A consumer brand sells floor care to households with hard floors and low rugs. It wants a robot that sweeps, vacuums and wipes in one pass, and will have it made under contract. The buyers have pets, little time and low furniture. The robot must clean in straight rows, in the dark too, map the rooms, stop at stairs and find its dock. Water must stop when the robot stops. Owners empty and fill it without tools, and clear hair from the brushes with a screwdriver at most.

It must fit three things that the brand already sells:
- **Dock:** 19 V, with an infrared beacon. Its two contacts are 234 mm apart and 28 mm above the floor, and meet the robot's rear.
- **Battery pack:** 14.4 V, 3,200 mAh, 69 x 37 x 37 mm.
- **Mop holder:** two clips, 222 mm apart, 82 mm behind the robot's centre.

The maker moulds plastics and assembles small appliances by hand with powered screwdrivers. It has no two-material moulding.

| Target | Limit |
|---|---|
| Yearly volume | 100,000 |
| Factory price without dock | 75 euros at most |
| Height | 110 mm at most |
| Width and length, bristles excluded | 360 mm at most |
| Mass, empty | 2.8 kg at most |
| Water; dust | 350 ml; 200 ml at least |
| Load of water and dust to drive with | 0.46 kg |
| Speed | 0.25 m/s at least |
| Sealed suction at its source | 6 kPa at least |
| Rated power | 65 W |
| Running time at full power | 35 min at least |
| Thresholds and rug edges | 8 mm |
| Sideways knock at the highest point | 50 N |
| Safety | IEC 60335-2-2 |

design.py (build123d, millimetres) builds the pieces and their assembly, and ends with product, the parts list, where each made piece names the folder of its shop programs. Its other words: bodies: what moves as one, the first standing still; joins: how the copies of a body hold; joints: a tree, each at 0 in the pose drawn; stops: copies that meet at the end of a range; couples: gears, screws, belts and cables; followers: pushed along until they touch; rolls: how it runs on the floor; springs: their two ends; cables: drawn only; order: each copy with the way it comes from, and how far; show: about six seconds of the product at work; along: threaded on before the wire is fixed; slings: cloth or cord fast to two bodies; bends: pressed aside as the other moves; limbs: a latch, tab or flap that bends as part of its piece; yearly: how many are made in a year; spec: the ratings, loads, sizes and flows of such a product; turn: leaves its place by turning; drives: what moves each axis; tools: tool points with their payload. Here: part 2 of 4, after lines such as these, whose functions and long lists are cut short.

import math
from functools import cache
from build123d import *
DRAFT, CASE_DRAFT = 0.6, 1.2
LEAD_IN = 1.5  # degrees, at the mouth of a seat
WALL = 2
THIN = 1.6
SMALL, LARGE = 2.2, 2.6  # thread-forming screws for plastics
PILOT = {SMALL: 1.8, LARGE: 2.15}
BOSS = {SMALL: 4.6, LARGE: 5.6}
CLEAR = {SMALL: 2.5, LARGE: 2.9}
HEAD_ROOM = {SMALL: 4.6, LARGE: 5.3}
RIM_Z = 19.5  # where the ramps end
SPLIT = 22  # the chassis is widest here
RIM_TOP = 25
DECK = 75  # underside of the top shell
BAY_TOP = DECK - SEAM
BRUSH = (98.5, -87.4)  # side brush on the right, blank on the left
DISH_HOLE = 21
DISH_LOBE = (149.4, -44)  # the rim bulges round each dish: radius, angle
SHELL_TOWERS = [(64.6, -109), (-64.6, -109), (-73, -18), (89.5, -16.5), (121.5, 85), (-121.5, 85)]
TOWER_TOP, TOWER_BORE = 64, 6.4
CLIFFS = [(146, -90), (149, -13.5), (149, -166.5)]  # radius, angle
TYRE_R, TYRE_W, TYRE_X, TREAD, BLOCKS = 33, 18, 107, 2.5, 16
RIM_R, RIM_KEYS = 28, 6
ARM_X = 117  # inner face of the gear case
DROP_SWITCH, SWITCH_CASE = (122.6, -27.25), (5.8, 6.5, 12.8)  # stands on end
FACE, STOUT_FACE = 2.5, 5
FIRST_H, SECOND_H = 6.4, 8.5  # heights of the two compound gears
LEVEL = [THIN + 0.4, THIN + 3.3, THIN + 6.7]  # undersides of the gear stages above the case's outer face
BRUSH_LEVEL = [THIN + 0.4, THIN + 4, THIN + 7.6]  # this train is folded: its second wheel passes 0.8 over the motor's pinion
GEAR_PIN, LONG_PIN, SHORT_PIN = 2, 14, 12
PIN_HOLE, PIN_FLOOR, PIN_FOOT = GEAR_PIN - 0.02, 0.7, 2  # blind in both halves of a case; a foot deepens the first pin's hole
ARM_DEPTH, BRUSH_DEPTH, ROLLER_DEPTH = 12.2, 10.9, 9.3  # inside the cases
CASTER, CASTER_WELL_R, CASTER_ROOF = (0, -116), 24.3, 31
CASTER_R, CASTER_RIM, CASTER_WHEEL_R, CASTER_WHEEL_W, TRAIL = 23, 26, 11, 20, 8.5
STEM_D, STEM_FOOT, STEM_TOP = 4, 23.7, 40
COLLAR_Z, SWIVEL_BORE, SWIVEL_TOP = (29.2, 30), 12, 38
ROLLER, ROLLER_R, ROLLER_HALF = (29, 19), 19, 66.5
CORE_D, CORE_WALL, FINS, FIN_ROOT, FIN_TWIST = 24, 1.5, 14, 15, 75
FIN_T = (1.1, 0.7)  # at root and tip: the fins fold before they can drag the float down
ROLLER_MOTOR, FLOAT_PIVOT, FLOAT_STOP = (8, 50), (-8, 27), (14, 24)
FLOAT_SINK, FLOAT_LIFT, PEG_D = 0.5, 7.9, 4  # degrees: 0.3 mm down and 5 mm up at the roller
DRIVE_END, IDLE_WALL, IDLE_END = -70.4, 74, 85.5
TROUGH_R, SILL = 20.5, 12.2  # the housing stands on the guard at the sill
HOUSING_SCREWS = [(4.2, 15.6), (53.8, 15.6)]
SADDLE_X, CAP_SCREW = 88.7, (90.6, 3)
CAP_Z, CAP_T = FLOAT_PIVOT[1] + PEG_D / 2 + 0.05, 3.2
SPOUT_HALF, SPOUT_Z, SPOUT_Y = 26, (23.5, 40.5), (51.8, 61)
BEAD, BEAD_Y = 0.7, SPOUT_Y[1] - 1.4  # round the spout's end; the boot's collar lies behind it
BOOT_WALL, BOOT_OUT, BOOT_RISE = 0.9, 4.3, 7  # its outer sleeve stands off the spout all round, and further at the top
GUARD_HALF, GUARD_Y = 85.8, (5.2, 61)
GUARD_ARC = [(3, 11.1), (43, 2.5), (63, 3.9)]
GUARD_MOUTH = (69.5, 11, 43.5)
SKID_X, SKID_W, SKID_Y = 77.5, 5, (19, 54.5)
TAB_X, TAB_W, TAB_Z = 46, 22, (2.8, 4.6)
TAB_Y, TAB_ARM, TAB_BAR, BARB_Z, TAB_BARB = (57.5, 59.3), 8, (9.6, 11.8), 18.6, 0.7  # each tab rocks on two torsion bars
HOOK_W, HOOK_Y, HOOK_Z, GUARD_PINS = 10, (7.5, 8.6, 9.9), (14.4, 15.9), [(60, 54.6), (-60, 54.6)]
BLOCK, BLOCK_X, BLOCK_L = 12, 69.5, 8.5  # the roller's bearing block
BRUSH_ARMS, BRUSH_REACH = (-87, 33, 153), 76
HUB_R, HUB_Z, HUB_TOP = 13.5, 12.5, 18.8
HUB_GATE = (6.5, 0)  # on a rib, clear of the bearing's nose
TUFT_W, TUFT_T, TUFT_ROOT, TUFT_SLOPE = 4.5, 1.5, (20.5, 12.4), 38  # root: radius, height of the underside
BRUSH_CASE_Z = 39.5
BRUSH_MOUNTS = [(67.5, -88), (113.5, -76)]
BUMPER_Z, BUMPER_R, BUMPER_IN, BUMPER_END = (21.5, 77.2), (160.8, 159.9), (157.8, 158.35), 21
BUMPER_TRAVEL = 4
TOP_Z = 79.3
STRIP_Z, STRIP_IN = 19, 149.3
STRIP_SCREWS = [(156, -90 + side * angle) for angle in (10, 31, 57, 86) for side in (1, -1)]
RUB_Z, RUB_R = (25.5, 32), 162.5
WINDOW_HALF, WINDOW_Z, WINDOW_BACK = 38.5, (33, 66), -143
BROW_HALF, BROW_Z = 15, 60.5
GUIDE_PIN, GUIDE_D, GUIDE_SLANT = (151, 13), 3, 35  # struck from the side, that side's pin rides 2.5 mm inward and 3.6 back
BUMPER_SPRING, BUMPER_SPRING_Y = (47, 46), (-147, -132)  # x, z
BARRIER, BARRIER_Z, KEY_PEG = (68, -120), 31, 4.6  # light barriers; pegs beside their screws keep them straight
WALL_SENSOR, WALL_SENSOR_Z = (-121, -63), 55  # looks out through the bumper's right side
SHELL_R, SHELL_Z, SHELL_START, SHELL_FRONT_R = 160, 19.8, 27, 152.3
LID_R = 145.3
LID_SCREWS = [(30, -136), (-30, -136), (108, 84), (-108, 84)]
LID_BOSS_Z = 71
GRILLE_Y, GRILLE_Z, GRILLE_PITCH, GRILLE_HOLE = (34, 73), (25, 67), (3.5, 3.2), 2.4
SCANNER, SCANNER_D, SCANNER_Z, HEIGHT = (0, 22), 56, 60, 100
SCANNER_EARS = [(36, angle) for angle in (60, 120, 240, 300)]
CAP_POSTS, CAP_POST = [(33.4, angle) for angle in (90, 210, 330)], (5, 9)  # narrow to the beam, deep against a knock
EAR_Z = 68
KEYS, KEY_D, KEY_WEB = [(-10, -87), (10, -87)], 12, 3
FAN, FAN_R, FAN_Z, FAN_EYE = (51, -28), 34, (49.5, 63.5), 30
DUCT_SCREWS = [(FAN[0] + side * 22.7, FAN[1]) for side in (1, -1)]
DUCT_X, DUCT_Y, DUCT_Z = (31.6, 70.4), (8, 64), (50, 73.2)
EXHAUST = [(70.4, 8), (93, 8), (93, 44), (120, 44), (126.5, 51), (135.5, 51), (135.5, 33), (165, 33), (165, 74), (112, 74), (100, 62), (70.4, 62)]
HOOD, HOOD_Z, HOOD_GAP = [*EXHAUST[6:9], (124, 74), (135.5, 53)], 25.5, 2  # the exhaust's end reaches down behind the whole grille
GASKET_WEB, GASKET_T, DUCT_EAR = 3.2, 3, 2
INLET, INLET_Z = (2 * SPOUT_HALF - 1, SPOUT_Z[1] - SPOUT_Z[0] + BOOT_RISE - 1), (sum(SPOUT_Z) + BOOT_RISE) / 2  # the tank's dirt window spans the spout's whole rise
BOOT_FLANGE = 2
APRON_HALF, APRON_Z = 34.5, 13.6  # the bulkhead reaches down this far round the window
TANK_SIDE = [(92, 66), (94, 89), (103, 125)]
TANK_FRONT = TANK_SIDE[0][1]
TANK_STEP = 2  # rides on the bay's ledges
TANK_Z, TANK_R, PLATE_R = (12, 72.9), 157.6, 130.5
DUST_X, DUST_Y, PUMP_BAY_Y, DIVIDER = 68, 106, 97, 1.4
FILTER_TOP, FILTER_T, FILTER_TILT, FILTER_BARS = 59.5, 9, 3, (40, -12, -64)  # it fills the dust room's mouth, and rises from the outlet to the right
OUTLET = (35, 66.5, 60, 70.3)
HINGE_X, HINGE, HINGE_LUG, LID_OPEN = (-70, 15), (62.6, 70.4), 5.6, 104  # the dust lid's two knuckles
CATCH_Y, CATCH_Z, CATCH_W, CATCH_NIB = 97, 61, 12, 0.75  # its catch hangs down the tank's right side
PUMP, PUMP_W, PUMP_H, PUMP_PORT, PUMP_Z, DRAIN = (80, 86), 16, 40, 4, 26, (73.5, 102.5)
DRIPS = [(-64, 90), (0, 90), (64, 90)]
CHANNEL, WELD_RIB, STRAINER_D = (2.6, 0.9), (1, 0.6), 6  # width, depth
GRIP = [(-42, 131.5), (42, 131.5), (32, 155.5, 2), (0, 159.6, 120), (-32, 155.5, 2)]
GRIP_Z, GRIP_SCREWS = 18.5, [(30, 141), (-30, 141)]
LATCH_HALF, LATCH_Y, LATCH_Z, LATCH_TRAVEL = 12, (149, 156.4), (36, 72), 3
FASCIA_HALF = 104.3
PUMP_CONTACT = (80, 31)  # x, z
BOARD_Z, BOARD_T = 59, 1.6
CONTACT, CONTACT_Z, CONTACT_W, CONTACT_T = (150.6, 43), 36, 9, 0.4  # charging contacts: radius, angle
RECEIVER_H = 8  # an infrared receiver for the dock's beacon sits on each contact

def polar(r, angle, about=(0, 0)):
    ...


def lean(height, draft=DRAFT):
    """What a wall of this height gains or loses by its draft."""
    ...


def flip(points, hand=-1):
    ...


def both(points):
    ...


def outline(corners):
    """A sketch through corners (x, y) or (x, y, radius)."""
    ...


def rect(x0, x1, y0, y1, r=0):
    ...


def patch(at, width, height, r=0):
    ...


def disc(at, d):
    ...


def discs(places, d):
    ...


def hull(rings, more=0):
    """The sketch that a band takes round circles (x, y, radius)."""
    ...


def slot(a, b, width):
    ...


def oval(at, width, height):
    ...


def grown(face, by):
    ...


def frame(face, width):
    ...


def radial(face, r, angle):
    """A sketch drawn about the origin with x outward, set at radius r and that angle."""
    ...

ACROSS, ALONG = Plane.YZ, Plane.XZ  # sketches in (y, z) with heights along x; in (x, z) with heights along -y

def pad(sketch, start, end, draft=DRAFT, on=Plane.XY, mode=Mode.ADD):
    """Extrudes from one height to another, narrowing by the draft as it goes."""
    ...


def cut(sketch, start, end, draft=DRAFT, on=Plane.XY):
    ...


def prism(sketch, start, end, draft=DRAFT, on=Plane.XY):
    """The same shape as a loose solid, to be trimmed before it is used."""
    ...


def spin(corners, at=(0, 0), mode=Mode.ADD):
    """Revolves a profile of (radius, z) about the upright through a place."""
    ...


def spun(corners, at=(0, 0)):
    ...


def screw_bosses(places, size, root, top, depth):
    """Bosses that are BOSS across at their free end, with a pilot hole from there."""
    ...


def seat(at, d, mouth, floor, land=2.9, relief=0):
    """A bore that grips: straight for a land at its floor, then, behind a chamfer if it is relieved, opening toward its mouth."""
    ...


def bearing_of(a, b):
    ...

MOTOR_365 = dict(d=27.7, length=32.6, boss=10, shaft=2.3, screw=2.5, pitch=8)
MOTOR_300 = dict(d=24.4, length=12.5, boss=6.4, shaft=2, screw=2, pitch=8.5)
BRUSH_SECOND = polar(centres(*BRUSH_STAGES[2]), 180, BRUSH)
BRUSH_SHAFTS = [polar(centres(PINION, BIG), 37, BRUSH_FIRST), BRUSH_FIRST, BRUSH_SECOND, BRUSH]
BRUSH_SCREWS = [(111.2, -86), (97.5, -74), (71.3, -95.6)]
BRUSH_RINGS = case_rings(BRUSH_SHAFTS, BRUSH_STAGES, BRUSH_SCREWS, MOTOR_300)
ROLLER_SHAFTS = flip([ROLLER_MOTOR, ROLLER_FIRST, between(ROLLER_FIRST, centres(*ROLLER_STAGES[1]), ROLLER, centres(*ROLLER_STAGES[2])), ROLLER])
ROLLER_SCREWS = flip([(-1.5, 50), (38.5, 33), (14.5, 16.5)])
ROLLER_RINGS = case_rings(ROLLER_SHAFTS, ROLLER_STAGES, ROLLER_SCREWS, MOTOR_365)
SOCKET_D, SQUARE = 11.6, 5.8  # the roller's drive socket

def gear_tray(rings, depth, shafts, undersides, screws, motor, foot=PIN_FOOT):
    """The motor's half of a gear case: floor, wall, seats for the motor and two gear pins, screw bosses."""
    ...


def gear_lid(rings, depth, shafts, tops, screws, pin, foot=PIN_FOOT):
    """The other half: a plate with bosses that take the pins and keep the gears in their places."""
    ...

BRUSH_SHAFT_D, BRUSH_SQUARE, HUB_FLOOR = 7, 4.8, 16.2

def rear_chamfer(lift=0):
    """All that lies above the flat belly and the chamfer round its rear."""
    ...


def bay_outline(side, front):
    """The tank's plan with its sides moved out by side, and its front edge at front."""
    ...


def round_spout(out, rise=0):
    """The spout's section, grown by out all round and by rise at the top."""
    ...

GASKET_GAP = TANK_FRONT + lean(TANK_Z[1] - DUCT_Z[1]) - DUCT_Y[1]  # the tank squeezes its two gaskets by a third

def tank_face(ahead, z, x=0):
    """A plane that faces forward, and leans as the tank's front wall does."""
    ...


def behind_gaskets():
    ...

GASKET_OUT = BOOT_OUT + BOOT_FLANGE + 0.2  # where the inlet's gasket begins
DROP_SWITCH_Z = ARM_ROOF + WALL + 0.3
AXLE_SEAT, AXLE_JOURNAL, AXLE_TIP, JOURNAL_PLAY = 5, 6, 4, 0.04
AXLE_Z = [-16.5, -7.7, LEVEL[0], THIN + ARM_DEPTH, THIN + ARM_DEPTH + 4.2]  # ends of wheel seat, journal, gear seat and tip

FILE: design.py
def axle_profile(journal=AXLE_JOURNAL - JOURNAL_PLAY, tip=AXLE_TIP - JOURNAL_PLAY):
    a, b, c, d, e = AXLE_Z
    r = AXLE_SEAT / 2
    return [(0, a), (r - 0.4, a), (r, a + 0.4), (r, b), (journal / 2, b + 0.5), (journal / 2, c - 0.5), (r, c), (r, d - 0.5), (tip / 2, d),
            (tip / 2, e - 0.3), (tip / 2 - 0.3, e), (0, e)]


def make_axle():
    with BuildPart() as axle:  # both seats are knurled
        spin(axle_profile())
    return axle.part


def rim_keys(more=0):
    """They hold the tyre against turning on the rim and walking off it"""
    keys = [radial(rect(RIM_R - 1, RIM_R + 0.7 + more, -2 - more, 2 + more), 0, k * 360 / RIM_KEYS) for k in range(RIM_KEYS)]
    return [prism(keys, 0, side * (2.5 + more), LEAD_IN) for side in (1, -1)]


def make_wheel():
    half, hub = TYRE_W / 2, (AXLE_Z[0] + ARM_X - TYRE_X, AXLE_Z[1] + ARM_X - TYRE_X)
    with BuildPart() as wheel:
        for end in (half, -half):
            pad(disc((0, 0), 2 * RIM_R), 0, end)
        for end, web in ((half, -1.6), (-half, -4)):
            cut(disc((0, 0), 2 * RIM_R - 3.6), end, web, LEAD_IN)
        add(rim_keys())
        pad(disc((0, 0), 10), -2, hub[1])
        pad(disc((0, 0), 10), -4, hub[0] - 1.2)
        pad([radial(rect(4, RIM_R - 1, -0.7, 0.7), 0, angle) for angle in range(0, 360, 60)], -2, 0.8, 0)
        seat((0, 0), AXLE_SEAT - 0.06, hub[1], hub[0], 5.8, 0.3)  # pressed on the axle's knurl
    return wheel.part


def make_tyre():
    """Two rows of blocks, staggered by half a pitch."""
    pitch = 360 / BLOCKS
    with BuildPart() as tyre:
        for end, start in ((TYRE_W / 2, -90), (-TYRE_W / 2, -90 + pitch / 2)):
            edges = []
            for k in range(BLOCKS):
                def at(r, f):
                    return polar(r, start + (k + f) * pitch)
                low = TYRE_R - TREAD
                edges += [Edge.make_three_point_arc(at(TYRE_R, -0.27), at(TYRE_R, 0), at(TYRE_R, 0.27)), Edge.make_line(at(TYRE_R, 0.27), at(low, 0.34)),
                          Edge.make_three_point_arc(at(low, 0.34), at(low, 0.5), at(low, 0.66)), Edge.make_line(at(low, 0.66), at(TYRE_R, 0.73))]
            pad(Face(Wire(edges)), 0, end, 0)
            cut(disc((0, 0), 2 * RIM_R - 1.3), end, 0)  # stretched over the rim
        add(rim_keys(0.05), mode=Mode.SUBTRACT)
    return tyre.part


# ---------------------------------------------------------------- caster: about its swivel, the wheel trails toward -y

CASTER_PIN, CASTER_PIN_L = 3, 28
POCKET_CORNER = 4  # radius; the wheel's end edges run clear of it


def caster_pocket(wall=0):
    return prism(patch((0, -TRAIL), CASTER_WHEEL_W + 1.2 + 2 * wall, 2 * CASTER_WHEEL_R + 1.6 + 2 * wall, POCKET_CORNER + wall), 4, 2 * CASTER_WHEEL_R + 0.6 + wall)


def caster_dome(wall=0):
    r = CASTER_R - wall
    return spun([(0, 6.5 + wall), (12 - wall / 3, 6.5 + wall, 14 - wall), (r - 0.1, 17 + wall / 2, 9 - wall), (r, CASTER_RIM + wall), (0, CASTER_RIM + wall)])


def caster_pin_holes():
    """The pin's hole with its lead-in, which ends at a shoulder, and the smaller hole behind that to drive it out."""
    at, d, end = (-TRAIL, CASTER_WHEEL_R), CASTER_PIN - 0.05, CASTER_PIN_L / 2
    return [prism(disc(at, d), -end, 2 * CASTER_R, 0, ACROSS) + prism(disc(at, d + 1.4), end - 1, end - 2.2, 31, ACROSS) + prism(disc(at, d + 1.4), end - 1, 2 * CASTER_R, 0, ACROSS),
            prism(disc(at, 1.8), -2 * CASTER_R, -end, 0, ACROSS)]


def make_caster_body():
    with BuildPart() as body:
        add(caster_dome() - caster_dome(1.8))
        add(caster_pocket(1.6) & caster_dome(0.5))
        add(prism(patch((0, -TRAIL), CASTER_PIN_L + 1, 6.6), 5, CASTER_WHEEL_R + 4) & caster_dome(0.5))
        pad(disc((0, 0), 8.2), STEM_FOOT - 0.7, COLLAR_Z[0])
        add(caster_pocket(), mode=Mode.SUBTRACT)
        cut(disc((0, 0), STEM_D - 0.06), CASTER_ROOF, STEM_FOOT, 0)
        add(caster_pin_holes(), mode=Mode.SUBTRACT)
    return body.part


def make_caster_wheel():
    half, r = CASTER_WHEEL_W / 2, CASTER_WHEEL_R
    with BuildPart() as wheel:
        with BuildSketch(Plane.XZ):
            with BuildLine():
                ThreePointArc((r - 3, -half), (r, 0), (r - 3, half))
                Polyline((r - 3, half), (0, half), (0, -half), (r - 3, -half))
            make_face()
        revolve(axis=Axis.Z)
        for side in (1, -1):
            spin([(3.3, side * half), (r - 4, side * half), (r - 4.2, side), (3.5, side)], mode=Mode.SUBTRACT)
            cut(disc((0, 0), CASTER_PIN + 0.4), side * half, 0)
    return wheel.part


CLIP_GROOVE = (STEM_TOP + 0.2, STEM_TOP + 0.85)


def stem_profile(groove=True):
    r, (collar, bearing), top = STEM_D / 2, COLLAR_Z, STEM_TOP + 2.4
    neck = [(r, CLIP_GROOVE[0]), (1.6, CLIP_GROOVE[0]), (1.6, CLIP_GROOVE[1]), (r, CLIP_GROOVE[1])] if groove else []
    return [(0, STEM_FOOT + 0.3), (r - 0.3, STEM_FOOT + 0.3), (r, STEM_FOOT + 0.6), (r, collar), (3.4, collar), (3.4, bearing), (r, bearing), *neck,
            (r, top - 0.3), (r - 0.3, top), (0, top)]


def make_caster_stem():
    with BuildPart() as stem:  # knurled at its foot
        spin(stem_profile())
    return stem.part


LEG_W = 3.6
LEG_FACE = [(SWIVEL_BORE / 2 - 0.3, COLLAR_Z[1]), (SWIVEL_BORE / 2 - 0.12, SWIVEL_TOP + 0.05), (SWIVEL_BORE / 2 + 0.45, SWIVEL_TOP + 0.45)]  # from its root to its barb


def beside_legs():
    return spun([*LEG_FACE, (11, LEG_FACE[2][1]), (11.2, COLLAR_Z[1])]) & prism(rect(-14, 14, -LEG_W / 2 - 0.3, LEG_W / 2 + 0.3), COLLAR_Z[1] - 1, STEM_TOP)


def make_caster_socket():
    """The stem's bearing. Its two legs snap into the chassis, and let go at a pull of some 8 N, so the caster comes out for cleaning."""
    r = SWIVEL_BORE / 2
    with BuildPart() as socket:
        pad(disc((0, 0), SWIVEL_BORE + 4), COLLAR_Z[1], CASTER_ROOF, 0)
        add(beside_legs(), mode=Mode.SUBTRACT)
        pad(disc((0, 0), 6.7), CASTER_ROOF, STEM_TOP)
        pad([radial(rect(2.8, r - 0.1, -0.6, 0.6), 0, angle) for angle in range(45, 360, 90)], CASTER_ROOF, SWIVEL_TOP)
        leg = [(r - 1.45, COLLAR_Z[1]), *LEG_FACE, (r - 0.3, STEM_TOP), (r - 1.15, STEM_TOP)]
        add(spun(leg) & prism(rect(-9, 9, -LEG_W / 2, LEG_W / 2), COLLAR_Z[1] - 1, STEM_TOP + 1))
        cut(disc((0, 0), STEM_D + 0.35), STEM_TOP, COLLAR_Z[1])
    return socket.part


# ---------------------------------------------------------------- side brush: in its gear case z runs downward

def make_brush_case():
    with BuildPart() as case:
        gear_tray(BRUSH_RINGS, BRUSH_DEPTH, BRUSH_SHAFTS, BRUSH_LEVEL, BRUSH_SCREWS, MOTOR_300)
        pad([slot(at, polar(5, bearing_of(at, BRUSH_SECOND), at), 7) for at in BRUSH_MOUNTS], 0, THIN, 0)
        cut(discs(BRUSH_MOUNTS, CLEAR[LARGE]), 0, THIN, 0)
    return case.part


def make_brush_case_lid():
    inner, nose = THIN + BRUSH_DEPTH, BRUSH_CASE_Z - RIM_Z
    with BuildPart() as lid:
        gear_lid(BRUSH_RINGS, BRUSH_DEPTH, BRUSH_SHAFTS, [z + FIRST_H for z in BRUSH_LEVEL[:2]], BRUSH_SCREWS, LONG_PIN)
        pad(disc(BRUSH, DISH_HOLE - 0.2), inner + THIN, nose)
        cut(disc(BRUSH, DISH_HOLE - 3), nose, inner + THIN)
        pad(disc(BRUSH, BRUSH_SHAFT_D + 3.6), inner + THIN, nose)
        pad(disc(BRUSH, BRUSH_SHAFT_D + 3.6), inner, BRUSH_LEVEL[2] + FACE + 0.15, 0)
        cut(disc(BRUSH, BRUSH_SHAFT_D + 0.15), BRUSH_LEVEL[2] + FACE, nose)  # plain bearing
    return lid.part


ARM_UNDERSIDE = [(11, 14.6), (HUB_R, 14), (19, 12.3), (26, 6.8)]  # of the brush's three arms
ARM_TOP = [(26, 10.4), (20, 15.1), (HUB_R, HUB_TOP - 2.4), (11, HUB_TOP - 2.4)]


def make_brush_hub():
    with BuildPart() as hub:
        spin([(0, HUB_Z), (8, HUB_Z, 12), (HUB_R, HUB_TOP - 2.4), (HUB_R, HUB_TOP), (HUB_R - 1.5, HUB_TOP), (HUB_R - 1.5, HUB_TOP - 1.7), (7.5, HUB_Z + 1.8), (5, HUB_Z + 1.8),
              (4.9, HUB_TOP), (0, HUB_TOP)])
        add(spun(ARM_UNDERSIDE + ARM_TOP) & prism([radial(rect(5, 30, -3.7, 3.7), 0, angle) for angle in (0, 120, 240)], 6, HUB_TOP, 0))
        end = polar(10, -TUFT_SLOPE, TUFT_ROOT)
        bed = prism(outline([TUFT_ROOT, end, (end[0], HUB_TOP), (TUFT_ROOT[0] - 0.3, HUB_TOP)]), -TUFT_W / 2 - 0.05, TUFT_W / 2 + 0.05, 0, ALONG)
        add([bed.moved(Rot(0, 0, angle)) for angle in (0, 120, 240)], mode=Mode.SUBTRACT)  # for the tufts
        pad(frame(disc((0, 0), 9.8), 1.2), HUB_TOP, RIM_Z - 0.2, 0)  # takes the bristles' thrust to the bearing's nose
        pad(slot((5, 0), HUB_GATE, 1.4), HUB_Z + 1.8, RIM_Z - 0.2)
        cut(patch((0, 0), BRUSH_SQUARE + 0.15, BRUSH_SQUARE + 0.15, 0.8), HUB_TOP, HUB_FLOOR, 0)
        cut(disc((0, 0), HEAD_ROOM[SMALL]), HUB_Z, HUB_FLOOR - THIN, 0)
        cut(disc((0, 0), CLEAR[SMALL]), HUB_Z, HUB_FLOOR, 0)
    return hub.part


def make_tuft():
    floor, bend = 0.05, 33
    knee = TUFT_ROOT[0] + (TUFT_ROOT[1] - floor) / lean(1, TUFT_SLOPE)
    with BuildPart() as tuft:
        pad(outline([TUFT_ROOT, (knee, floor, bend), (BRUSH_REACH, floor), (BRUSH_REACH, floor + TUFT_T), (knee + lean(TUFT_T, TUFT_SLOPE / 2), floor + TUFT_T, bend - TUFT_T),
                     polar(TUFT_T, 90 - TUFT_SLOPE, TUFT_ROOT)]), -TUFT_W / 2, TUFT_W / 2, 0, ALONG)
    return tuft.part


# ---------------------------------------------------------------- roller module

FLANGE_Y = 59.4  # rear edge of the housing


def trough(r, end):
    """Round over the roller, with drafted sides down past the sill."""
    y, z = ROLLER
    a, b, out = polar(r, 1, ROLLER), polar(r, 179, ROLLER), lean(z - SILL + 1.4, 1)
    arch = Face(Wire([Edge.make_three_point_arc(a, (y, z + r), b), Edge.make_line(b, (b[0] - out, SILL - 1)),
                      Edge.make_line((b[0] - out, SILL - 1), (a[0] + out, SILL - 1)), Edge.make_line((a[0] + out, SILL - 1), a)]))
    return prism(arch, DRIVE_END - 1, end + 1, 0, ACROSS) & prism(rect(DRIVE_END - 9, end + lean(z + r - SILL), -20, 80), SILL - 2, 50)


def spout_bore():
    return prism(round_spout(-1.4), -SPOUT_Y[1], -ROLLER[0], DRAFT, ALONG)


def under_spout():
    high = sum(SPOUT_Z) / 2
    return prism(rect(-SPOUT_HALF - 2, SPOUT_HALF + 2, SPOUT_Y[0] - lean(high - SILL), 100), SILL, high)


def beside_housing():
    """All that lies outboard of the inner face of the housing's cheek."""
    return prism(rect(IDLE_END - 1.9, 130, -50, 100), SILL - 20, 70).moved(Pos(-lean(20), 0, 0))


def block_pocket():
    return prism(rect(IDLE_WALL - 2, IDLE_END - 2.1, ROLLER[0] - BLOCK / 2 - 0.25, ROLLER[0] + BLOCK / 2 + 0.25), SILL, ROLLER[1] + BLOCK / 2 + 0.05)


def housing_pilots():
    return prism(discs(HOUSING_SCREWS, PILOT[SMALL] + 0.05), DRIVE_END, DRIVE_END + 7, DRAFT, ACROSS)


def hook_windows():
    return prism([rect(x - HOOK_W / 2 - 0.3, x + HOOK_W / 2 + 0.3, HOOK_Z[0] - 0.1, HOOK_Z[1] + 0.5) for x in (TAB_X, -TAB_X)], 20, -HOOK_Y[2], 0, ALONG)


def make_roller_housing():
    y = ROLLER[0]
    with BuildPart() as housing:
        add(trough(TROUGH_R + 1.8, IDLE_WALL + THIN))
        notch = [(APRON_HALF, FLANGE_Y), (APRON_HALF, ROLLER[0] + TROUGH_R)]  # under the spout
        pad(outline([(DRIVE_END - 1, FLANGE_Y), (DRIVE_END - 1, GUARD_Y[0]), (IDLE_END + 1, GUARD_Y[0]), (IDLE_END + 1, FLANGE_Y), *notch, *flip(notch)[::-1]]), SILL, SILL + 1.8, 0)
        pad(rect(IDLE_WALL, IDLE_END + 1, y - BLOCK / 2 - 2, y + BLOCK / 2 + 2), SILL, ROLLER[1] + BLOCK / 2 + 1.8)
        cheek = hull([(*FLOAT_PIVOT, 4), (FLOAT_STOP[0], 27, 4), (y + 4, 16.2, 4), (y + 4, 23, 4), (GUARD_Y[0] + 4, 16.2, 4)])
        add(prism(cheek, IDLE_END - 3, IDLE_END + 1, 0, ACROSS) & beside_housing())
        pad([rect(DRIVE_END - 1, DRIVE_END + 8, at[0] - 2.9, at[0] + 2.9) for at in HOUSING_SCREWS], SILL, 2 * HOUSING_SCREWS[0][1] - SILL - 0.6)
        add(prism(rect(-SPOUT_HALF, SPOUT_HALF, y, SPOUT_Y[1]), SILL, sum(SPOUT_Z) / 2) - under_spout())
        pad(round_spout(0), -y - 2, -BEAD_Y, 0, ALONG)
        pad(round_spout(BEAD), -BEAD_Y, -BEAD_Y - 0.4, 0, ALONG)
        pad(round_spout(BEAD), -BEAD_Y - 0.4, -SPOUT_Y[1], 35, ALONG)
        for x in (TAB_X, -TAB_X):  # ledges for the barbs of the guard's tabs
            cut(rect(x - TAB_ARM / 2 - 0.5, x + TAB_ARM / 2 + 0.5, TAB_Y[0] - 0.1, FLANGE_Y), SILL, SILL + 1.8, 0)
            pad(rect(x - TAB_ARM / 2 - 1, x + TAB_ARM / 2 + 1, y + TROUGH_R, TAB_Y[0] - 0.1), SILL, BARB_Z - 0.1)
            cut(rect(x - TAB_ARM / 2 + 0.4, x + TAB_ARM / 2 - 0.4, y + TROUGH_R + 2.6, TAB_Y[0] - 1.7), BARB_Z - 0.1, SILL + 1.8)
        pad(rect(DRIVE_END, IDLE_END, -20, 80), SILL, 50, 0, mode=Mode.INTERSECT)
        add([trough(TROUGH_R, IDLE_WALL - 0.2), spout_bore(), block_pocket(), housing_pilots(), hook_windows()], mode=Mode.SUBTRACT)
        cut(discs(GUARD_PINS, 3.3), SILL, SILL + 1.8, 0)
        pad(disc(FLOAT_PIVOT, 7), IDLE_END, SADDLE_X - 1.6, 0, ACROSS)
        pad(discs([FLOAT_PIVOT, FLOAT_STOP], PEG_D + 0.05), IDLE_END, SADDLE_X + 2, DRAFT, ACROSS)
    return housing.part


def make_roller_case():
    with BuildPart() as case:
        gear_tray(ROLLER_RINGS, ROLLER_DEPTH, ROLLER_SHAFTS, [LEVEL[0], LEVEL[1]], ROLLER_SCREWS, MOTOR_365, 0)
        end_wall = hull(flip([*((*at, 3.2) for at in HOUSING_SCREWS), (ROLLER[0], ROLLER[1] + 8, TROUGH_R - 6), (17, 25, 10), (41, 25, 10)]))
        pad(end_wall, 0, THIN, 0)
        cut([disc(ROLLER_SHAFTS[3], SOCKET_D + 0.2), *discs(flip(HOUSING_SCREWS), CLEAR[SMALL])], 0, THIN, 0)
        cut(disc(ROLLER_SHAFTS[2], PIN_HOLE), PIN_FLOOR, THIN, 0)
    return case.part

def make_roller_case_lid():
    inner, (pivot, stop) = THIN + ROLLER_DEPTH, flip([FLOAT_PIVOT, FLOAT_STOP])
    saddle = SADDLE_X + DRIVE_END
    with BuildPart() as lid:
        gear_lid(ROLLER_RINGS, ROLLER_DEPTH, ROLLER_SHAFTS, [LEVEL[0] + SECOND_H, LEVEL[1] + STOUT_FACE], ROLLER_SCREWS, SHORT_PIN, 0)
        pad(hull([(*pivot, 4), (-7, 32, 7)]), inner, inner + THIN, 0)
        pad(disc(ROLLER_SHAFTS[3], 4.05), inner, inner - 4.6)
        pad(disc(pivot, 7), inner + THIN, saddle - 1.6)
        pad(discs([pivot, stop], PEG_D + 0.1), inner + THIN, saddle + 2)
        cut(disc(pivot, 3), inner, saddle - 3.2)
    return lid.part


def make_float_cap():
    with BuildPart() as cap:
        pad(patch((0, 0), 7, 27.6, 1.5), 0, CAP_T, LEAD_IN)
        cut(disc((0, 0), CLEAR[LARGE]), 0, CAP_T, 0)
    return cap.part


def make_roller_core():
    with BuildPart() as core:
        Cylinder(CORE_D / 2, 2 * ROLLER_HALF)
        Cylinder(CORE_D / 2 - CORE_WALL, 2 * ROLLER_HALF, mode=Mode.SUBTRACT)
    return core.part


@cache
def make_roller_sleeve():
    root, tip, edges = FIN_ROOT, ROLLER_R - 0.02, []
    foot, head = math.degrees(FIN_T[0] / 2 / root), math.degrees(FIN_T[1] / 2 / tip)
    for k in range(FINS):
        def at(r, angle):
            return polar(r, k * 360 / FINS + angle)
        edges += [Edge.make_line(at(root, -foot), at(tip, -head)), Edge.make_line(at(tip, -head), at(tip, head)),
                  Edge.make_line(at(tip, head), at(root, foot)), Edge.make_three_point_arc(at(root, foot), at(root, 180 / FINS), at(root, 360 / FINS - foot))]
    with BuildPart() as sleeve:
        sections = [Face(Wire(edges)).moved(Location((0, 0, ROLLER_HALF * k / 3), (0, 0, -FIN_TWIST * k / 6))) for k in range(-3, 4)]
        loft(sections)
        Cylinder(CORE_D / 2 - 0.35, 2 * ROLLER_HALF, mode=Mode.SUBTRACT)  # stretched over the core
    return sleeve.part


def roller_plug():
    r = CORE_D / 2 - CORE_WALL - 0.04
    spin([(0, 1.5), (CORE_D / 2 + 2, 1.5), (CORE_D / 2 + 2, 0), (r, 0), (r, -2.8), (r - 0.4, -6), (r - 1.5, -6), (r - 1.7, 0), (0, 0)])


def make_drive_plug():
    with BuildPart() as plug:
        roller_plug()
        pad(patch((0, 0), SQUARE, SQUARE, 1), 1.5, 7.1)
        cut(disc((0, 0), 2.6), 0, 5.6)
    return plug.part


IDLE_PIN, IDLE_PIN_L, IDLE_BEARING, IDLE_BEARING_X = 3, 12, (3, 7, 3), 70.5  # ball bearing 683


def make_idle_plug():
    with BuildPart() as plug:
        roller_plug()
        pad(disc((0, 0), 6.4), 0, -5.8)
        pad(disc((0, 0), 5.6), 1.5, IDLE_BEARING_X - ROLLER_HALF, 15)  # shoulder for the inner ring
        cut(disc((0, 0), IDLE_PIN - 0.04), IDLE_BEARING_X - ROLLER_HALF, -4.6, 0)
    return plug.part


def make_bearing_block():
    floor = IDLE_BEARING_X - BLOCK_X + IDLE_BEARING[2]
    with BuildPart() as block:
        pad(patch((0, 0), BLOCK, BLOCK, 2.5), BLOCK_L, 0)
        seat((0, 0), IDLE_BEARING[1] - 0.05, 0, floor)
        cut(disc((0, 0), 5.4), floor, floor + 0.8, 0)
        cut(patch((0, 0), BLOCK - 3.6, BLOCK - 3.6, 1), BLOCK_L, floor + 2, 0)
    return block.part


def over_guard(lift):
    """All that lies above the guard's curved sole, raised by lift."""
    a, b, c = [(y, z + lift) for y, z in GUARD_ARC]
    sole = Face(Wire([Edge.make_three_point_arc(a, b, c), Edge.make_line(c, (c[0], 30)), Edge.make_line((c[0], 30), (a[0], 30)), Edge.make_line((a[0], 30), a)]))
    return prism(sole, -95, 95, 0, ACROSS)


def skid_beds():
    return prism([rect(x - SKID_W / 2, x + SKID_W / 2, *SKID_Y) for x in (SKID_X, -SKID_X)], 0, SILL, 0)


TAB_GAP = TAB_W / 2 + 1.5  # half of a tab's window; the window's front edge ends the tab's stroke


def tab_windows():
    return prism([rect(x - TAB_GAP, x + TAB_GAP, TAB_Y[0] - 1.6, TAB_Y[1] + 6) for x in (TAB_X, -TAB_X)], SILL, TAB_Z[0])


def under_bars():
    spans = [(x + side * (TAB_ARM / 2 - 0.2), x + side * (TAB_GAP + 0.1)) for x in (TAB_X, -TAB_X) for side in (1, -1)]
    return prism([rect(*span, TAB_Y[0] - 0.2, TAB_Y[1] + 0.2) for span in spans], 1, TAB_BAR[0])


def grip_notches():
    return prism([rect(x - 0.5, x + 0.5, TAB_Y[1] + 0.6, TAB_Y[1] + 3.7) for x in (TAB_X, -TAB_X)], TAB_Z[0], TAB_Z[0] + 0.4, 0)


def under_barbs():
    return prism([rect(x - TAB_ARM / 2 - 0.3, x + TAB_ARM / 2 + 0.3, TAB_Y[0] - 1.4, TAB_Y[0] + lean(BARB_Z - 1)) for x in (TAB_X, -TAB_X)], 1, BARB_Z)


def guard_mouth():
    return prism(rect(-GUARD_MOUTH[0], GUARD_MOUTH[0], *GUARD_MOUTH[1:]), 1, SILL, 0) - over_guard(THIN + 0.1)


def guard_rooms():
    """Inside its rim, and where the rim is left out under the boot."""
    half, (front, rear) = GUARD_HALF - THIN, GUARD_Y
    return [prism(rect(-half, half, front + THIN, rear - THIN - 1), SILL, 1, 7) & over_guard(THIN),
            prism(rect(-APRON_HALF - 2, APRON_HALF + 2, rear - 6, rear + 1.5), SILL, 1) & over_guard(THIN)]


def make_roller_guard():
    half, (front, rear) = GUARD_HALF, GUARD_Y
    with BuildPart() as guard:
        add(prism(rect(-half, half, front, rear, 2.5), SILL, 1, 9) & over_guard(0))
        add(guard_rooms(), mode=Mode.SUBTRACT)
        add(prism([patch((x, TAB_Y[0] - 0.7), 2 * TAB_GAP + 3.4, 5.4) for x in (TAB_X, -TAB_X)], 1, TAB_BAR[1]) & over_guard(1)
            - prism([patch((x, TAB_Y[0]), 2 * TAB_GAP, 12) for x in (TAB_X, -TAB_X)], SILL, 1))  # cheeks that carry the tabs
        add([guard_mouth(), skid_beds() - over_guard(0.4), tab_windows(), under_bars()], mode=Mode.SUBTRACT)
        (near, far), barb = TAB_Y, TAB_Y[0] - 0.2 - TAB_BARB
        for x in (TAB_X, -TAB_X):  # 8 N forward on a grip rocks its barb 1 mm off the ledge
            arm = outline([(near - 0.3, TAB_Z[0]), (far + 0.6, TAB_Z[0]), (far + 0.6, TAB_Z[1]), (far + 0.1, TAB_Z[1]), (far - 0.1, BARB_Z + 2.6), (near + 0.4, BARB_Z + 2.6),
                           (barb, BARB_Z + 0.4), (barb, BARB_Z), (near - 0.3, BARB_Z)])
            width = [prism(patch((x, far), TAB_ARM, 12), TAB_BAR[0], end) for end in (1, SPLIT)]
            add((prism(arm, x - TAB_W, x + TAB_W, 0, ACROSS) & (width[0] + width[1])) - under_barbs())
            pad(rect(x - TAB_GAP - 0.5, x + TAB_GAP + 0.5, near, far), *TAB_BAR, 0)
            pad(outline([(x - TAB_W / 2, far + 0.3), (x + TAB_W / 2, far + 0.3), (x + TAB_W / 2, far + 3.7, 1.5), (x - TAB_W / 2, far + 3.7, 1.5)]), *TAB_Z, 0)
        add(grip_notches(), mode=Mode.SUBTRACT)
        tip, face, back = HOOK_Y  # hooks that go into the housing first, and pins that locate the guard as it swings shut
        hook = outline([(front + 1, SILL - 3), (back, SILL - 3), (back - 0.1, HOOK_Z[1]), (tip + 0.6, HOOK_Z[1]), (tip, HOOK_Z[0] + 0.6), (tip, HOOK_Z[0]), (face, HOOK_Z[0]), (face, SILL), (front + 1, SILL)])
        for x in (TAB_X, -TAB_X):
            add(prism(hook, x - HOOK_W, x + HOOK_W, 0, ACROSS) & prism(patch((x, face), HOOK_W, 12), SILL - 4, 20) & over_guard(0.5))
        add(prism(discs(GUARD_PINS, 3.3), 1, SILL + 2.4) & over_guard(1))
        add(prism(discs(SCRAPER_PEGS, SCRAPER_PEG_D), 1, 6.7) & over_guard(0.2))
        add(prism(patch((BLOCK_X + 6, ROLLER[0]), 2, 10), 3, ROLLER[1] - BLOCK / 2) & over_guard(1))  # bed of the bearing block
        add(prism(patch((BLOCK_X + BLOCK_L + 1.1, ROLLER[0]), 2, 6), 3, ROLLER[1] + 2) & over_guard(1))  # and its end stop
    return guard.part


def make_skid():
    with BuildPart() as skid:
        add(prism(rect(-SKID_W / 2 + 0.1, SKID_W / 2 - 0.1, SKID_Y[0] + 0.1, SKID_Y[1] - 0.1), 0, SILL, 0) & over_guard(-0.8))
        add(over_guard(0.4), mode=Mode.SUBTRACT)
    return skid.part


SCRAPER = [(42.3, 0.8), (43.4, 0.8), (43.4, 4.1), (47.5, 4.1), (50.8, 11.9), (49.4, 11.9), (44.2, 5.7), (42.1, 4.6)]  # (y, z): a lip near the floor, and a ramp to the trough
SCRAPER_PEGS, SCRAPER_PEG_D = both([(24, 45.3)]), 2.4


def make_scraper():
    with BuildPart() as lip:
        pad(outline(SCRAPER), -GUARD_MOUTH[0] + 0.1, GUARD_MOUTH[0] - 0.1, 0, ACROSS)
        cut(discs(SCRAPER_PEGS, SCRAPER_PEG_D), 3, SILL, 0)
    return lip.part


BOOT_SEAT = tank_face(GASKET_GAP, INLET_Z)


def ring_of(outer, inner):
    return Face(outer.outer_wire(), [inner.outer_wire()])


def make_duct_boot():
    """A sleeve that is turned back on itself. It has 18 mm of skin between collar and flange, of which the spout's rise takes 14, and lies outside the spout, clear of the dirt."""
    fold, collar, out = SPOUT_Y[0] + 0.6, BEAD_Y - 2.1, BEAD + BOOT_WALL
    with BuildPart() as boot:  # 40 Shore A
        pad(ring_of(round_spout(out), round_spout(-0.4)), -collar, -BEAD_Y + 0.1, 0, ALONG)  # stretched over the spout, behind the bead
        pad(ring_of(round_spout(out), round_spout(BEAD)), -fold, -collar, 0, ALONG)
        pad(ring_of(round_spout(BOOT_OUT, BOOT_RISE), round_spout(BEAD)), -fold, -fold - BOOT_WALL, 0, ALONG)
        pad(frame(round_spout(BOOT_OUT, BOOT_RISE), BOOT_WALL), -fold, -BOOT_SEAT.origin.Y - BOOT_WALL / 2, 0, ALONG)
        pad(Pos(0, -INLET_Z) * frame(round_spout(BOOT_OUT + BOOT_FLANGE, BOOT_RISE), BOOT_FLANGE + BOOT_WALL + 0.1), 0, -BOOT_WALL - 0.1, 0, BOOT_SEAT)
    return boot.part


INLET_GASKET = [side + 2 * GASKET_OUT + 1 for side in INLET]  # its opening


def make_inlet_gasket():
    with BuildPart() as gasket:
        pad(frame(oval((0, 0), *(side + 2 * GASKET_WEB for side in INLET_GASKET)), GASKET_WEB), 0, GASKET_T, 0)
    return gasket.part


# ---------------------------------------------------------------- bumper

def bumper_ends():
    """All that lies ahead of the bumper's two ends, which lean forward."""
    return prism(rect(-200, 200, -200, BUMPER_END), STRIP_Z - 1, TOP_Z + 1, 1.5)


def bumper_inside(less=0):
    return spun([(0, BUMPER_Z[0]), (BUMPER_IN[0] - less, BUMPER_Z[0]), (BUMPER_IN[1] - less, BUMPER_Z[1]), (0, BUMPER_Z[1])])


def bumper_r(z):
    return BUMPER_R[0] + (BUMPER_R[1] - BUMPER_R[0]) * (z - BUMPER_Z[0]) / (BUMPER_Z[1] - BUMPER_Z[0])


def window(more=0):
    return rect(-WINDOW_HALF - more, WINDOW_HALF + more, WINDOW_Z[0] - more, WINDOW_Z[1] + more, 6 + more)


def window_cut():
    return prism(window(0.45), 180, 150, 1, ALONG)


def wall_window():
    y = WALL_SENSOR[1] - BUMPER_TRAVEL / 2
    return prism(patch((y, WALL_SENSOR_Z + 3.5), 19, 9, 3), -170, -135, DRAFT, ACROSS)


def make_bumper():
    with BuildPart() as bumper:
        spin([(BUMPER_IN[0], BUMPER_Z[0]), (BUMPER_R[0], BUMPER_Z[0]), (BUMPER_R[1], BUMPER_Z[1]), (BUMPER_IN[1], BUMPER_Z[1])])
        add(bumper_ends(), mode=Mode.INTERSECT)
        add(window_cut(), mode=Mode.SUBTRACT)
        chamfer([edge for edge in bumper.edges(Select.LAST) if all(math.hypot(v.X, v.Y) > BUMPER_R[1] for v in edge.vertices())], 0.6)
        add(wall_window(), mode=Mode.SUBTRACT)
        pad([radial(outline([(-2.5, -2.5, 2.3), (2.6, -2.5), (2.6, 2.5), (-2.5, 2.5, 2.3)]), *at) for at in STRIP_SCREWS], BUMPER_Z[0], BUMPER_Z[0] + 7.5)
        cut(discs([polar(*at) for at in STRIP_SCREWS], PILOT[SMALL] + 0.05), BUMPER_Z[0], BUMPER_Z[0] + 7.5)
        pad([rect(x - 0.85, x + 0.85, -143.5, BARRIER[1] - 12.5) for x in (BARRIER[0], -BARRIER[0])], BUMPER_Z[0], BARRIER_Z + 8)  # flags for the light barriers
    return bumper.part


def make_bumper_top():
    z, r = BUMPER_Z[1], BUMPER_IN[1] - 0.1
    with BuildPart() as ring:
        spin([(150, z), (r - 1.2, z), (r - 1.2, z - 1.4), (r, z - 1.4), (r, z), (BUMPER_R[1], z), (BUMPER_R[1] - 0.05, TOP_Z, 1.6), (150, TOP_Z)])
        pad(rect(-200, 200, -200, BUMPER_END - lean(z - STRIP_Z + 1, 1.5)), z - 2, TOP_Z, 0, mode=Mode.INTERSECT)
    return ring.part


def make_bumper_strip():
    z, places = BUMPER_Z[0], [polar(*at) for at in STRIP_SCREWS]
    with BuildPart() as strip:
        spin([(STRIP_IN, STRIP_Z), (BUMPER_R[0] - 1, STRIP_Z), (BUMPER_R[0], z), (STRIP_IN, z)])
        pad(rect(-200, 200, -200, BUMPER_END - 0.1), STRIP_Z, z, 0, mode=Mode.INTERSECT)
        notches = [radial(outline([(-9, -22), (9.7, -15.5, 3), (9.7, 15.5, 3), (-9, 22)]), *CLIFFS[0])]
        side = [(-9, -22), (7.2, -18.5, 3), (8.9, 0, 140), (7.7, 16.5, 3), (-9, 21)]
        notches += [radial(outline([(x, hand * y, *r) for x, y, *r in side]), *at) for hand, at in zip((1, -1), CLIFFS[1:])]
        notches += [radial(outline([(-9, -31), (3.8, -16, 9), (4.7, 0, 120), (3.8, 16, 9), (-9, 29)]), STRIP_IN, angle) for angle in (DISH_LOBE[1], 180 - DISH_LOBE[1])]
        cut(notches, STRIP_Z, z, 0)
        cut(frame(disc((0, 0), 2 * BUMPER_R[0] - 3.4), 0.5), STRIP_Z, STRIP_Z + 0.3, 0)  # seam
        cut(discs(places, HEAD_ROOM[SMALL]), STRIP_Z, z - 1, 0)
        cut(discs(places, CLEAR[SMALL]), STRIP_Z, z, 0)
        pad(discs(both([GUIDE_PIN]), GUIDE_D + 0.02), z, SPLIT + 3)
    return strip.part


def make_rub_strip():
    low, high = RUB_Z
    with BuildPart() as strip:
        spin([(bumper_r(low), low), (RUB_R, low + 0.6, 0.6), (RUB_R - 0.2, high - 0.8, 0.6), (bumper_r(high), high)])
        pad(rect(-200, 200, -200, -2), low - 1, high + 1, mode=Mode.INTERSECT)
    return strip.part


def make_bezel():
    x, z = BUMPER_SPRING
    with BuildPart() as bezel:
        pad(window(-0.15), 150, 162, DRAFT, ALONG)
        spin([(0, 0), (BUMPER_R[1] - 0.4, 0), (BUMPER_R[1] - 0.4, 90), (0, 90)], mode=Mode.INTERSECT)
        add(bumper_inside(1), mode=Mode.SUBTRACT)
        add(prism(window(0.3), 162, -WINDOW_BACK, 5, ALONG) & bumper_inside(0.5))
        flange = outline([(-x - 5, z - 6, 3), (-x - 5, z + 6, 3), (-WINDOW_HALF - 2, WINDOW_Z[1] + 2.5, 5), (WINDOW_HALF + 2, WINDOW_Z[1] + 2.5, 5), (x + 5, z + 6, 3),
                          (x + 5, z - 6, 3), (WINDOW_HALF + 2, WINDOW_Z[0] - 2.5, 5), (-WINDOW_HALF - 2, WINDOW_Z[0] - 2.5, 5)])
        add((bumper_inside() - bumper_inside(THIN)) & prism(flange, 162, 140, DRAFT, ALONG))  # welded behind the bumper
        add(prism(discs(both([(x, z)]), 7), 153, -BUMPER_SPRING_Y[0], DRAFT, ALONG) & bumper_inside(0.5))  # spring seats
        for at in both([(x, z)]):  # pegs that grip the springs' first coil, guide them, and end the stroke
            pad(disc(at, BUMPER_COIL["outer"] - 2 * BUMPER_COIL["wire"] + 0.08), -BUMPER_SPRING_Y[0], -BUMPER_SPRING_Y[0] - 1, 0, ALONG)
            pad(disc(at, 4.3), -BUMPER_SPRING_Y[0] - 1, -BUMPER_SPRING_Y[0] - 2, 25, ALONG)
            pad(disc(at, 3.4), -BUMPER_SPRING_Y[0], -BUMPER_SPRING_Y[1] + BUMPER_TRAVEL, 2, ALONG)
        cut(window(-1.1), 162, -WINDOW_BACK, 7, ALONG)
        pad(rect(-BROW_HALF, BROW_HALF, BROW_Z, WINDOW_Z[1] - 1.5, 1), -WINDOW_BACK, -WINDOW_BACK + 9, 1, ALONG)  # shades the camera
    return bezel.part


PANE = 2 * WINDOW_HALF - 2.8, WINDOW_Z[1] - WINDOW_Z[0] - 2.8, 4.6  # width, height, corner


def make_window_pane():
    with BuildPart() as pane:
        pad(patch((0, 0), *PANE), 0, 1, 0)
    return pane.part


# ---------------------------------------------------------------- top

def shell_r(z):
    return SHELL_R - lean(z - SHELL_Z)


def shell_room():
    return spun([(0, 0), (shell_r(0) - 2.1, 0), (shell_r(TOP_Z - WALL) - 2.1, TOP_Z - WALL, 0.6), (LID_R + 2.5, TOP_Z - WALL), (LID_R + 2.4, DECK), (0, DECK)])


def grille(hand):
    """What a flank loses to its grille: a shallow panel, and the holes in it."""
    skin = spun([(0, SHELL_Z), (SHELL_R - 0.4, SHELL_Z), (shell_r(DECK) - 0.4, DECK), (0, DECK)])
    field = rect(GRILLE_Y[0] + 3.5, GRILLE_Y[1] - 3.5, GRILLE_Z[0] + 4, GRILLE_Z[1] - 4, 8)
    holes = [(GRILLE_Y[0] + 4 + (column + row % 2 / 2) * GRILLE_PITCH[0], GRILLE_Z[0] + 5 + row * GRILLE_PITCH[1]) for row in range(11) for column in range(10)]
    holes = [at for at in holes if field.is_inside(at)]
    return [prism(rect(*GRILLE_Y, *GRILLE_Z, 9), hand * 130, hand * 200, 0, ACROSS) - skin,
            *(prism(disc(at, GRILLE_HOLE), hand * 162, hand * (math.sqrt(SHELL_R**2 - at[0]**2) - 4.5), 0, ACROSS) for at in holes)]


def shell_notches():
    """Open downward: the mouth of the tank's bay and the windows of the charging contacts and their receivers."""
    half = FASCIA_HALF + 0.6 + lean(BAY_TOP)
    return [prism(rect(-half, half, 100, 170), 0, BAY_TOP),
            *(prism(radial(patch((0, 0), 8, CONTACT_W + 1.8), SHELL_R - 1, angle), 0, CONTACT_Z + RECEIVER_H + 1) for angle in (CONTACT[1], 180 - CONTACT[1]))]


SCANNER_SCREWS = [polar(*at, SCANNER) for at in SCANNER_EARS]
CAP_SCREWS = [polar(*at, SCANNER) for at in CAP_POSTS]
KEYPAD = (sum(k[0] for k in KEYS) / 2, KEYS[0][1]), 42, 22


@cache
def plain_shell():
    top = DECK + WALL
    with BuildPart() as shell:
        flank = spun([(LID_R + 0.5, DECK), (SHELL_FRONT_R, DECK), (SHELL_FRONT_R + lean(DECK - RIM_TOP - 0.5), RIM_TOP + 0.5), (shell_r(RIM_TOP) - 2.11, RIM_TOP + 0.5), (SHELL_R - 2.1, SHELL_Z), (SHELL_R, SHELL_Z),
                      (shell_r(TOP_Z), TOP_Z, 3.5), (LID_R + 0.5, TOP_Z)])
        add(flank & prism(rect(-200, 200, SHELL_START - lean(TOP_Z - SHELL_Z), 200), SHELL_Z - 1, TOP_Z + 1))
        pad(disc((0, 0), 2 * SHELL_FRONT_R), DECK, top, 0)
        add(shell_room() & prism(rect(-200, 200, SHELL_START + WALL - lean(TOP_Z - SHELL_Z), 200), SHELL_Z - 1, TOP_Z), mode=Mode.SUBTRACT)
        add(shell_notches(), mode=Mode.SUBTRACT)
        skirt = spun([(146, DECK), (146.1, DECK - 6), (147.6, DECK - 6), (147.7, DECK)])
        add(skirt & prism(rect(-200, 200, -200, SHELL_START + 1), DECK, DECK - 7))
        pad([rect(-118, 118, -76.6, -75.4), rect(-88, 88, -112.6, -111.4), *(rect(x - 0.6, x + 0.6, -140, -76) for x in (-40, 40))], DECK, DECK - 1.6, 0)  # ribs
        pad([patch(at, 1.4, 5) for at in both([DROP_SWITCH])], DECK, DROP_SWITCH_Z + SWITCH_CASE[2] + 0.15)  # keep the drop switches in their pockets

        # Bosses for the chassis, the scanner and the lid
        screw_bosses(SHELL_TOWERS, LARGE, TOP_Z - WALL + 0.2, TOWER_TOP, 11)
        cut(disc((0, 0), 2 * LID_R + 1), top, TOP_Z, 0)
        screw_bosses(SCANNER_SCREWS, SMALL, DECK, EAR_Z, 7.5)
        pad(discs(LID_SCREWS, BOSS[SMALL] + 3.4), DECK, LID_BOSS_Z - THIN)
        cut(discs(LID_SCREWS, BOSS[SMALL] + 0.5), top, LID_BOSS_Z)
        cut([disc(SCANNER, SCANNER_D + 2), *discs(LID_SCREWS + CAP_SCREWS, CLEAR[SMALL]), *discs(KEYS, KEY_D + 2 * KEY_WEB)], LID_BOSS_Z - THIN, top, 0)
        cut(patch(KEYPAD[0], KEYPAD[1] + 0.4, KEYPAD[2] + 0.4, 4), top, top - 0.9, 0)
    return shell.part


def make_top_shell():
    with BuildPart() as shell:
        add(plain_shell())
        add(grille(1) + grille(-1), mode=Mode.SUBTRACT)  # exhaust on the left
    return shell.part


def cap_posts(more):
    width, depth = CAP_POST
    return [slot(polar(r, angle), polar(r + depth - width, angle), width + more) for r, angle in CAP_POSTS]


def make_lid():
    z = DECK + WALL
    with BuildPart() as lid:
        spin([(0, z), (LID_R, z), (LID_R, TOP_Z - 0.6), (LID_R - 0.6, TOP_Z), (0, TOP_Z)])
        spin([(0, z), (SCANNER_D / 2 + 2.7, z), (SCANNER_D / 2 + 2.6, TOP_Z + 2.8, 0.8), (0, TOP_Z + 2.8)], SCANNER)
        cut(disc(SCANNER, SCANNER_D + 2), TOP_Z + 2.8, z)
        screw_bosses(LID_SCREWS, SMALL, z, LID_BOSS_Z, 7)
        cut([*discs(KEYS, KEY_D + 0.5), *(Pos(*SCANNER) * post for post in cap_posts(0.2))], z, TOP_Z, 0)
    return lid.part


def make_scanner_cap():
    r, skirt = CAP_POSTS[0][0] + CAP_POST[1] - 1, HEIGHT - 7
    with BuildPart() as cap:
        spin([(0, HEIGHT), (r - 0.1, HEIGHT, 3), (r, skirt), (r - 1.8, skirt), (r - 1.9, HEIGHT - WALL, 1.2), (0, HEIGHT - WALL)])
        pad(cap_posts(2 * lean(HEIGHT - 1.5 - DECK - WALL)), HEIGHT - 1.5, DECK + WALL)
        cut(discs([polar(*at) for at in CAP_POSTS], PILOT[SMALL] + 0.05), DECK + WALL, DECK + WALL + 8)
    return cap.part


SWITCH_TOP = BOARD_Z + BOARD_T + 5


def make_keypad():
    z = DECK + WALL
    with BuildPart() as keypad:  # start and home keys
        pad(patch(*KEYPAD, 4), z - 1, z, 0)
        cut([frame(ring, KEY_WEB) for ring in discs(KEYS, KEY_D + 2 * KEY_WEB)], z - 1, z - 0.55, 0)  # membranes
        pad(discs(KEYS, KEY_D), z, TOP_Z + 0.4, 3)
        pad(discs(KEYS, 5), z - 1, SWITCH_TOP + 0.55, 2)
    return keypad.part


# ---------------------------------------------------------------- air duct

DUCT_FLOOR = FAN_Z[1] + 1


def duct_plans(inset=0):
    """Over the fan's eye, from there to the tank, and from the fan's outlet toward the grille."""
    x0, x1 = DUCT_X[0] + inset, DUCT_X[1] - inset
    nose = outline([(x0, FAN[1] - 19.4 + inset, 19 - inset), (x1, FAN[1] - 19.4 + inset, 19 - inset), (x1, DUCT_Y[0] + 4), (x0, DUCT_Y[0] + 4)])
    (a, front), (b, _), *_, (_, rear) = EXHAUST
    if not inset:
        return nose, outline([(x0, front), *EXHAUST[1:], (x1, DUCT_Y[1]), (x0, DUCT_Y[1])]), None
    exhaust = grown(outline([(a - inset, front - 3 - inset), (b, front - 3 - inset), *EXHAUST[2:-1], (a - inset, rear)]), -inset)
    return nose, rect(x0, x1, front + inset, DUCT_Y[1] + 3), exhaust


def beyond_hood(gap=HOOD_GAP):
    """All that lies nearer to the shell's inside than the gap."""
    def r(z):
        return shell_r(z) - 2.1 - gap

    return spun([(r(SHELL_Z), SHELL_Z), (190, SHELL_Z), (190, TOP_Z), (r(TOP_Z), TOP_Z)]) & prism(rect(100, 200, 25, 85), SHELL_Z, TOP_Z, 0)


def hood_plan(inset=0):
    return grown(outline(HOOD), -inset - lean(DUCT_Z[1] - DUCT_Z[0]))


def duct_rooms():
    nose, intake, exhaust = duct_plans(THIN)
    return [prism(nose, DUCT_Z[1], DUCT_FLOOR + THIN), prism([intake, exhaust], DUCT_Z[1], DUCT_Z[0] + THIN),
            prism(hood_plan(THIN - lean(THIN)), DUCT_Z[0] + THIN, HOOD_Z + THIN)]


def duct_mouth():
    return prism(rect(*DUCT_X, DUCT_Y[1] - 1, DUCT_Y[1] + 4), DUCT_Z[1], DUCT_Z[0])


def make_air_duct():
    nose, rear, _ = duct_plans()
    with BuildPart() as duct:
        pad(nose, DUCT_Z[1], DUCT_FLOOR)
        pad(rear, DUCT_Z[1], DUCT_Z[0])
        pad(hood_plan(), DUCT_Z[0], HOOD_Z)
        add(duct_mouth() - behind_gaskets())
        pad(discs(DUCT_SCREWS, 8.4), DUCT_Z[1], FAN_Z[1])
        add([*duct_rooms(), beyond_hood()], mode=Mode.SUBTRACT)
        cut(discs(DUCT_SCREWS, 5.7), DUCT_Z[1], FAN_Z[1] + DUCT_EAR)
        cut([disc(FAN, FAN_EYE), *discs(DUCT_SCREWS, 2.8)], FAN_Z[1], DUCT_FLOOR + THIN, 0)
    return duct.part


def make_duct_lid():
    nose, rear, _ = duct_plans()
    z = DUCT_Z[1]
    with BuildPart() as lid:
        pad([nose, rear], z, z + THIN, 0)
        add(beyond_hood(), mode=Mode.SUBTRACT)
        pad(rect(DUCT_X[1] + 0.2, EXHAUST[1][0] - THIN - 0.2, DUCT_Y[0], DUCT_Y[0] + THIN), z, FAN_Z[1])  # shuts the exhaust above the fan's outlet
        pad(frame(grown(duct_plans(THIN)[0], -0.1), 1.1) & rect(0, 100, -60, DUCT_Y[0]), z, z - 1.5, 0)  # locates the weld
    return lid.part


def make_hood_seal():
    with BuildPart() as seal:  # a strip that is laid round the hood's mouth
        pad(frame(rect(HOOD[0][1], HOOD[2][1], HOOD_Z, DUCT_Z[1] + 1.4, 4), GASKET_T), 120, 170, 0, ACROSS)
        add(beyond_hood() - beyond_hood(HOOD_GAP - GASKET_T), mode=Mode.INTERSECT)
    return seal.part


def make_fan_gasket():
    with BuildPart() as gasket:
        pad(frame(disc((0, 0), FAN_EYE + 2 * GASKET_WEB), GASKET_WEB), 0, 1.5, 0)
    return gasket.part


MOUTH_GASKET = DUCT_X[1] - DUCT_X[0], DUCT_Z[1] + THIN - DUCT_Z[0] - 0.2, GASKET_WEB  # width, height, web


def make_mouth_gasket():
    width, height, web = MOUTH_GASKET
    with BuildPart() as gasket:
        pad(patch((0, 0), width, height, 1), 0, GASKET_T, 0)
        cut(patch((0, 0), width - 2 * web, height - 2 * web, 1), 0, GASKET_T, 0)
    return gasket.part


# ---------------------------------------------------------------- tank

TANK_FLOOR = TANK_Z[0] + THIN
PUMP_PORTS = [(PUMP[0], PUMP[1] + side * PUMP_PORT) for side in (1, -1)]  # inlet, outlet


def nipple(at, root, tip):
    """With a barb, for a hose of 3 mm bore."""
    way = math.copysign(1, tip - root)
    spin([(0, root), (1.8, root), (1.75, tip - 2.2 * way), (1.95, tip - 2 * way), (1.65, tip), (0, tip)], at)


@cache
def tank_solid(wall=0):
    """The tank's outside; with a wall, the room in it."""
    bottom, top = TANK_Z
    with BuildPart() as solid:
        pad(bay_outline(TANK_STEP + lean(top - SPLIT) - wall, TANK_FRONT + wall), top, SPLIT + wall)
        pad(bay_outline(-wall, TANK_FRONT + wall + lean(top - SPLIT - wall)), SPLIT + wall, bottom + wall)
        pad(disc((0, 0), 2 * (TANK_R - wall)), top, bottom - 1, mode=Mode.INTERSECT)
        add(rear_chamfer(wall * 1.1), mode=Mode.INTERSECT)
        cut(rect(GRIP[0][0] - 0.4 - wall, GRIP[1][0] + 0.4 + wall, GRIP[0][1] - 0.4 - wall, 170), bottom - 1, GRIP_Z + wall)
        cut(rect(-LATCH_HALF - 0.9 - wall, LATCH_HALF + 0.9 + wall, LATCH_Y[0] - 0.75 - wall, 170), bottom - 1, top + 1)
    return solid.part


def tank_windows():
    """In the front wall: dirt inlet, air outlet and the seat of the pump's contacts."""
    return prism([oval((0, INLET_Z), *INLET), rect(*OUTLET, 2), patch(PUMP_CONTACT, 10.1, 6.1)], -TANK_FRONT + 30, -TANK_FRONT - 2.6, 0, ALONG)


FILTER_ON = Plane(Location((0, 0, FILTER_TOP + lean(DUST_X, FILTER_TILT)), (0, FILTER_TILT, 0)))  # its clean face
CATCH_SLANT = bearing_of(*TANK_SIDE[1:]) - 90  # of the tank's side
CATCH_AT = (-TANK_SIDE[1][0] + lean(CATCH_Y - TANK_SIDE[1][1], CATCH_SLANT) - TANK_STEP - lean(TANK_Z[1] - SPLIT), CATCH_Y)
CATCH_ON = Location(CATCH_AT, 180 - CATCH_SLANT)  # x points out of the wall
WATER_WAYS = [[DRAIN, PUMP_PORTS[0]], [PUMP_PORTS[1], (73, 87), (66, 99), (0, 99), DRIPS[1]], DRIPS[::2]]


def filter_slab(top, bottom):
    return prism(rect(-130, 130, 40, 130), top, bottom, 0, FILTER_ON)


def hinge_holes(d):
    return [prism(disc(HINGE, d), x - SHORT_PIN, x + SHORT_PIN, 0, ACROSS) for x in HINGE_X]


def water_ways(width):
    first, *rest = [slot(a, b, width) for line in WATER_WAYS for a, b in zip(line, line[1:])]
    return list(first.fuse(*rest).clean().faces())


def plate_plan():
    return (bay_outline(-0.1, TANK_FRONT + 0.6) & disc((0, 0), 2 * PLATE_R)).face()


def weld_ribs():
    """Under the tank, round each water way and round the rim. They locate the channel plate, and melt on their outer flanks, away from the water."""
    bottom, (width, depth) = TANK_Z[0], WELD_RIB
    return (prism([*water_ways(CHANNEL[0] + 2 * width), frame(grown(plate_plan(), -1.2), width)], bottom, bottom - depth, 0)
            - prism(water_ways(CHANNEL[0]), bottom, bottom - depth, 0))
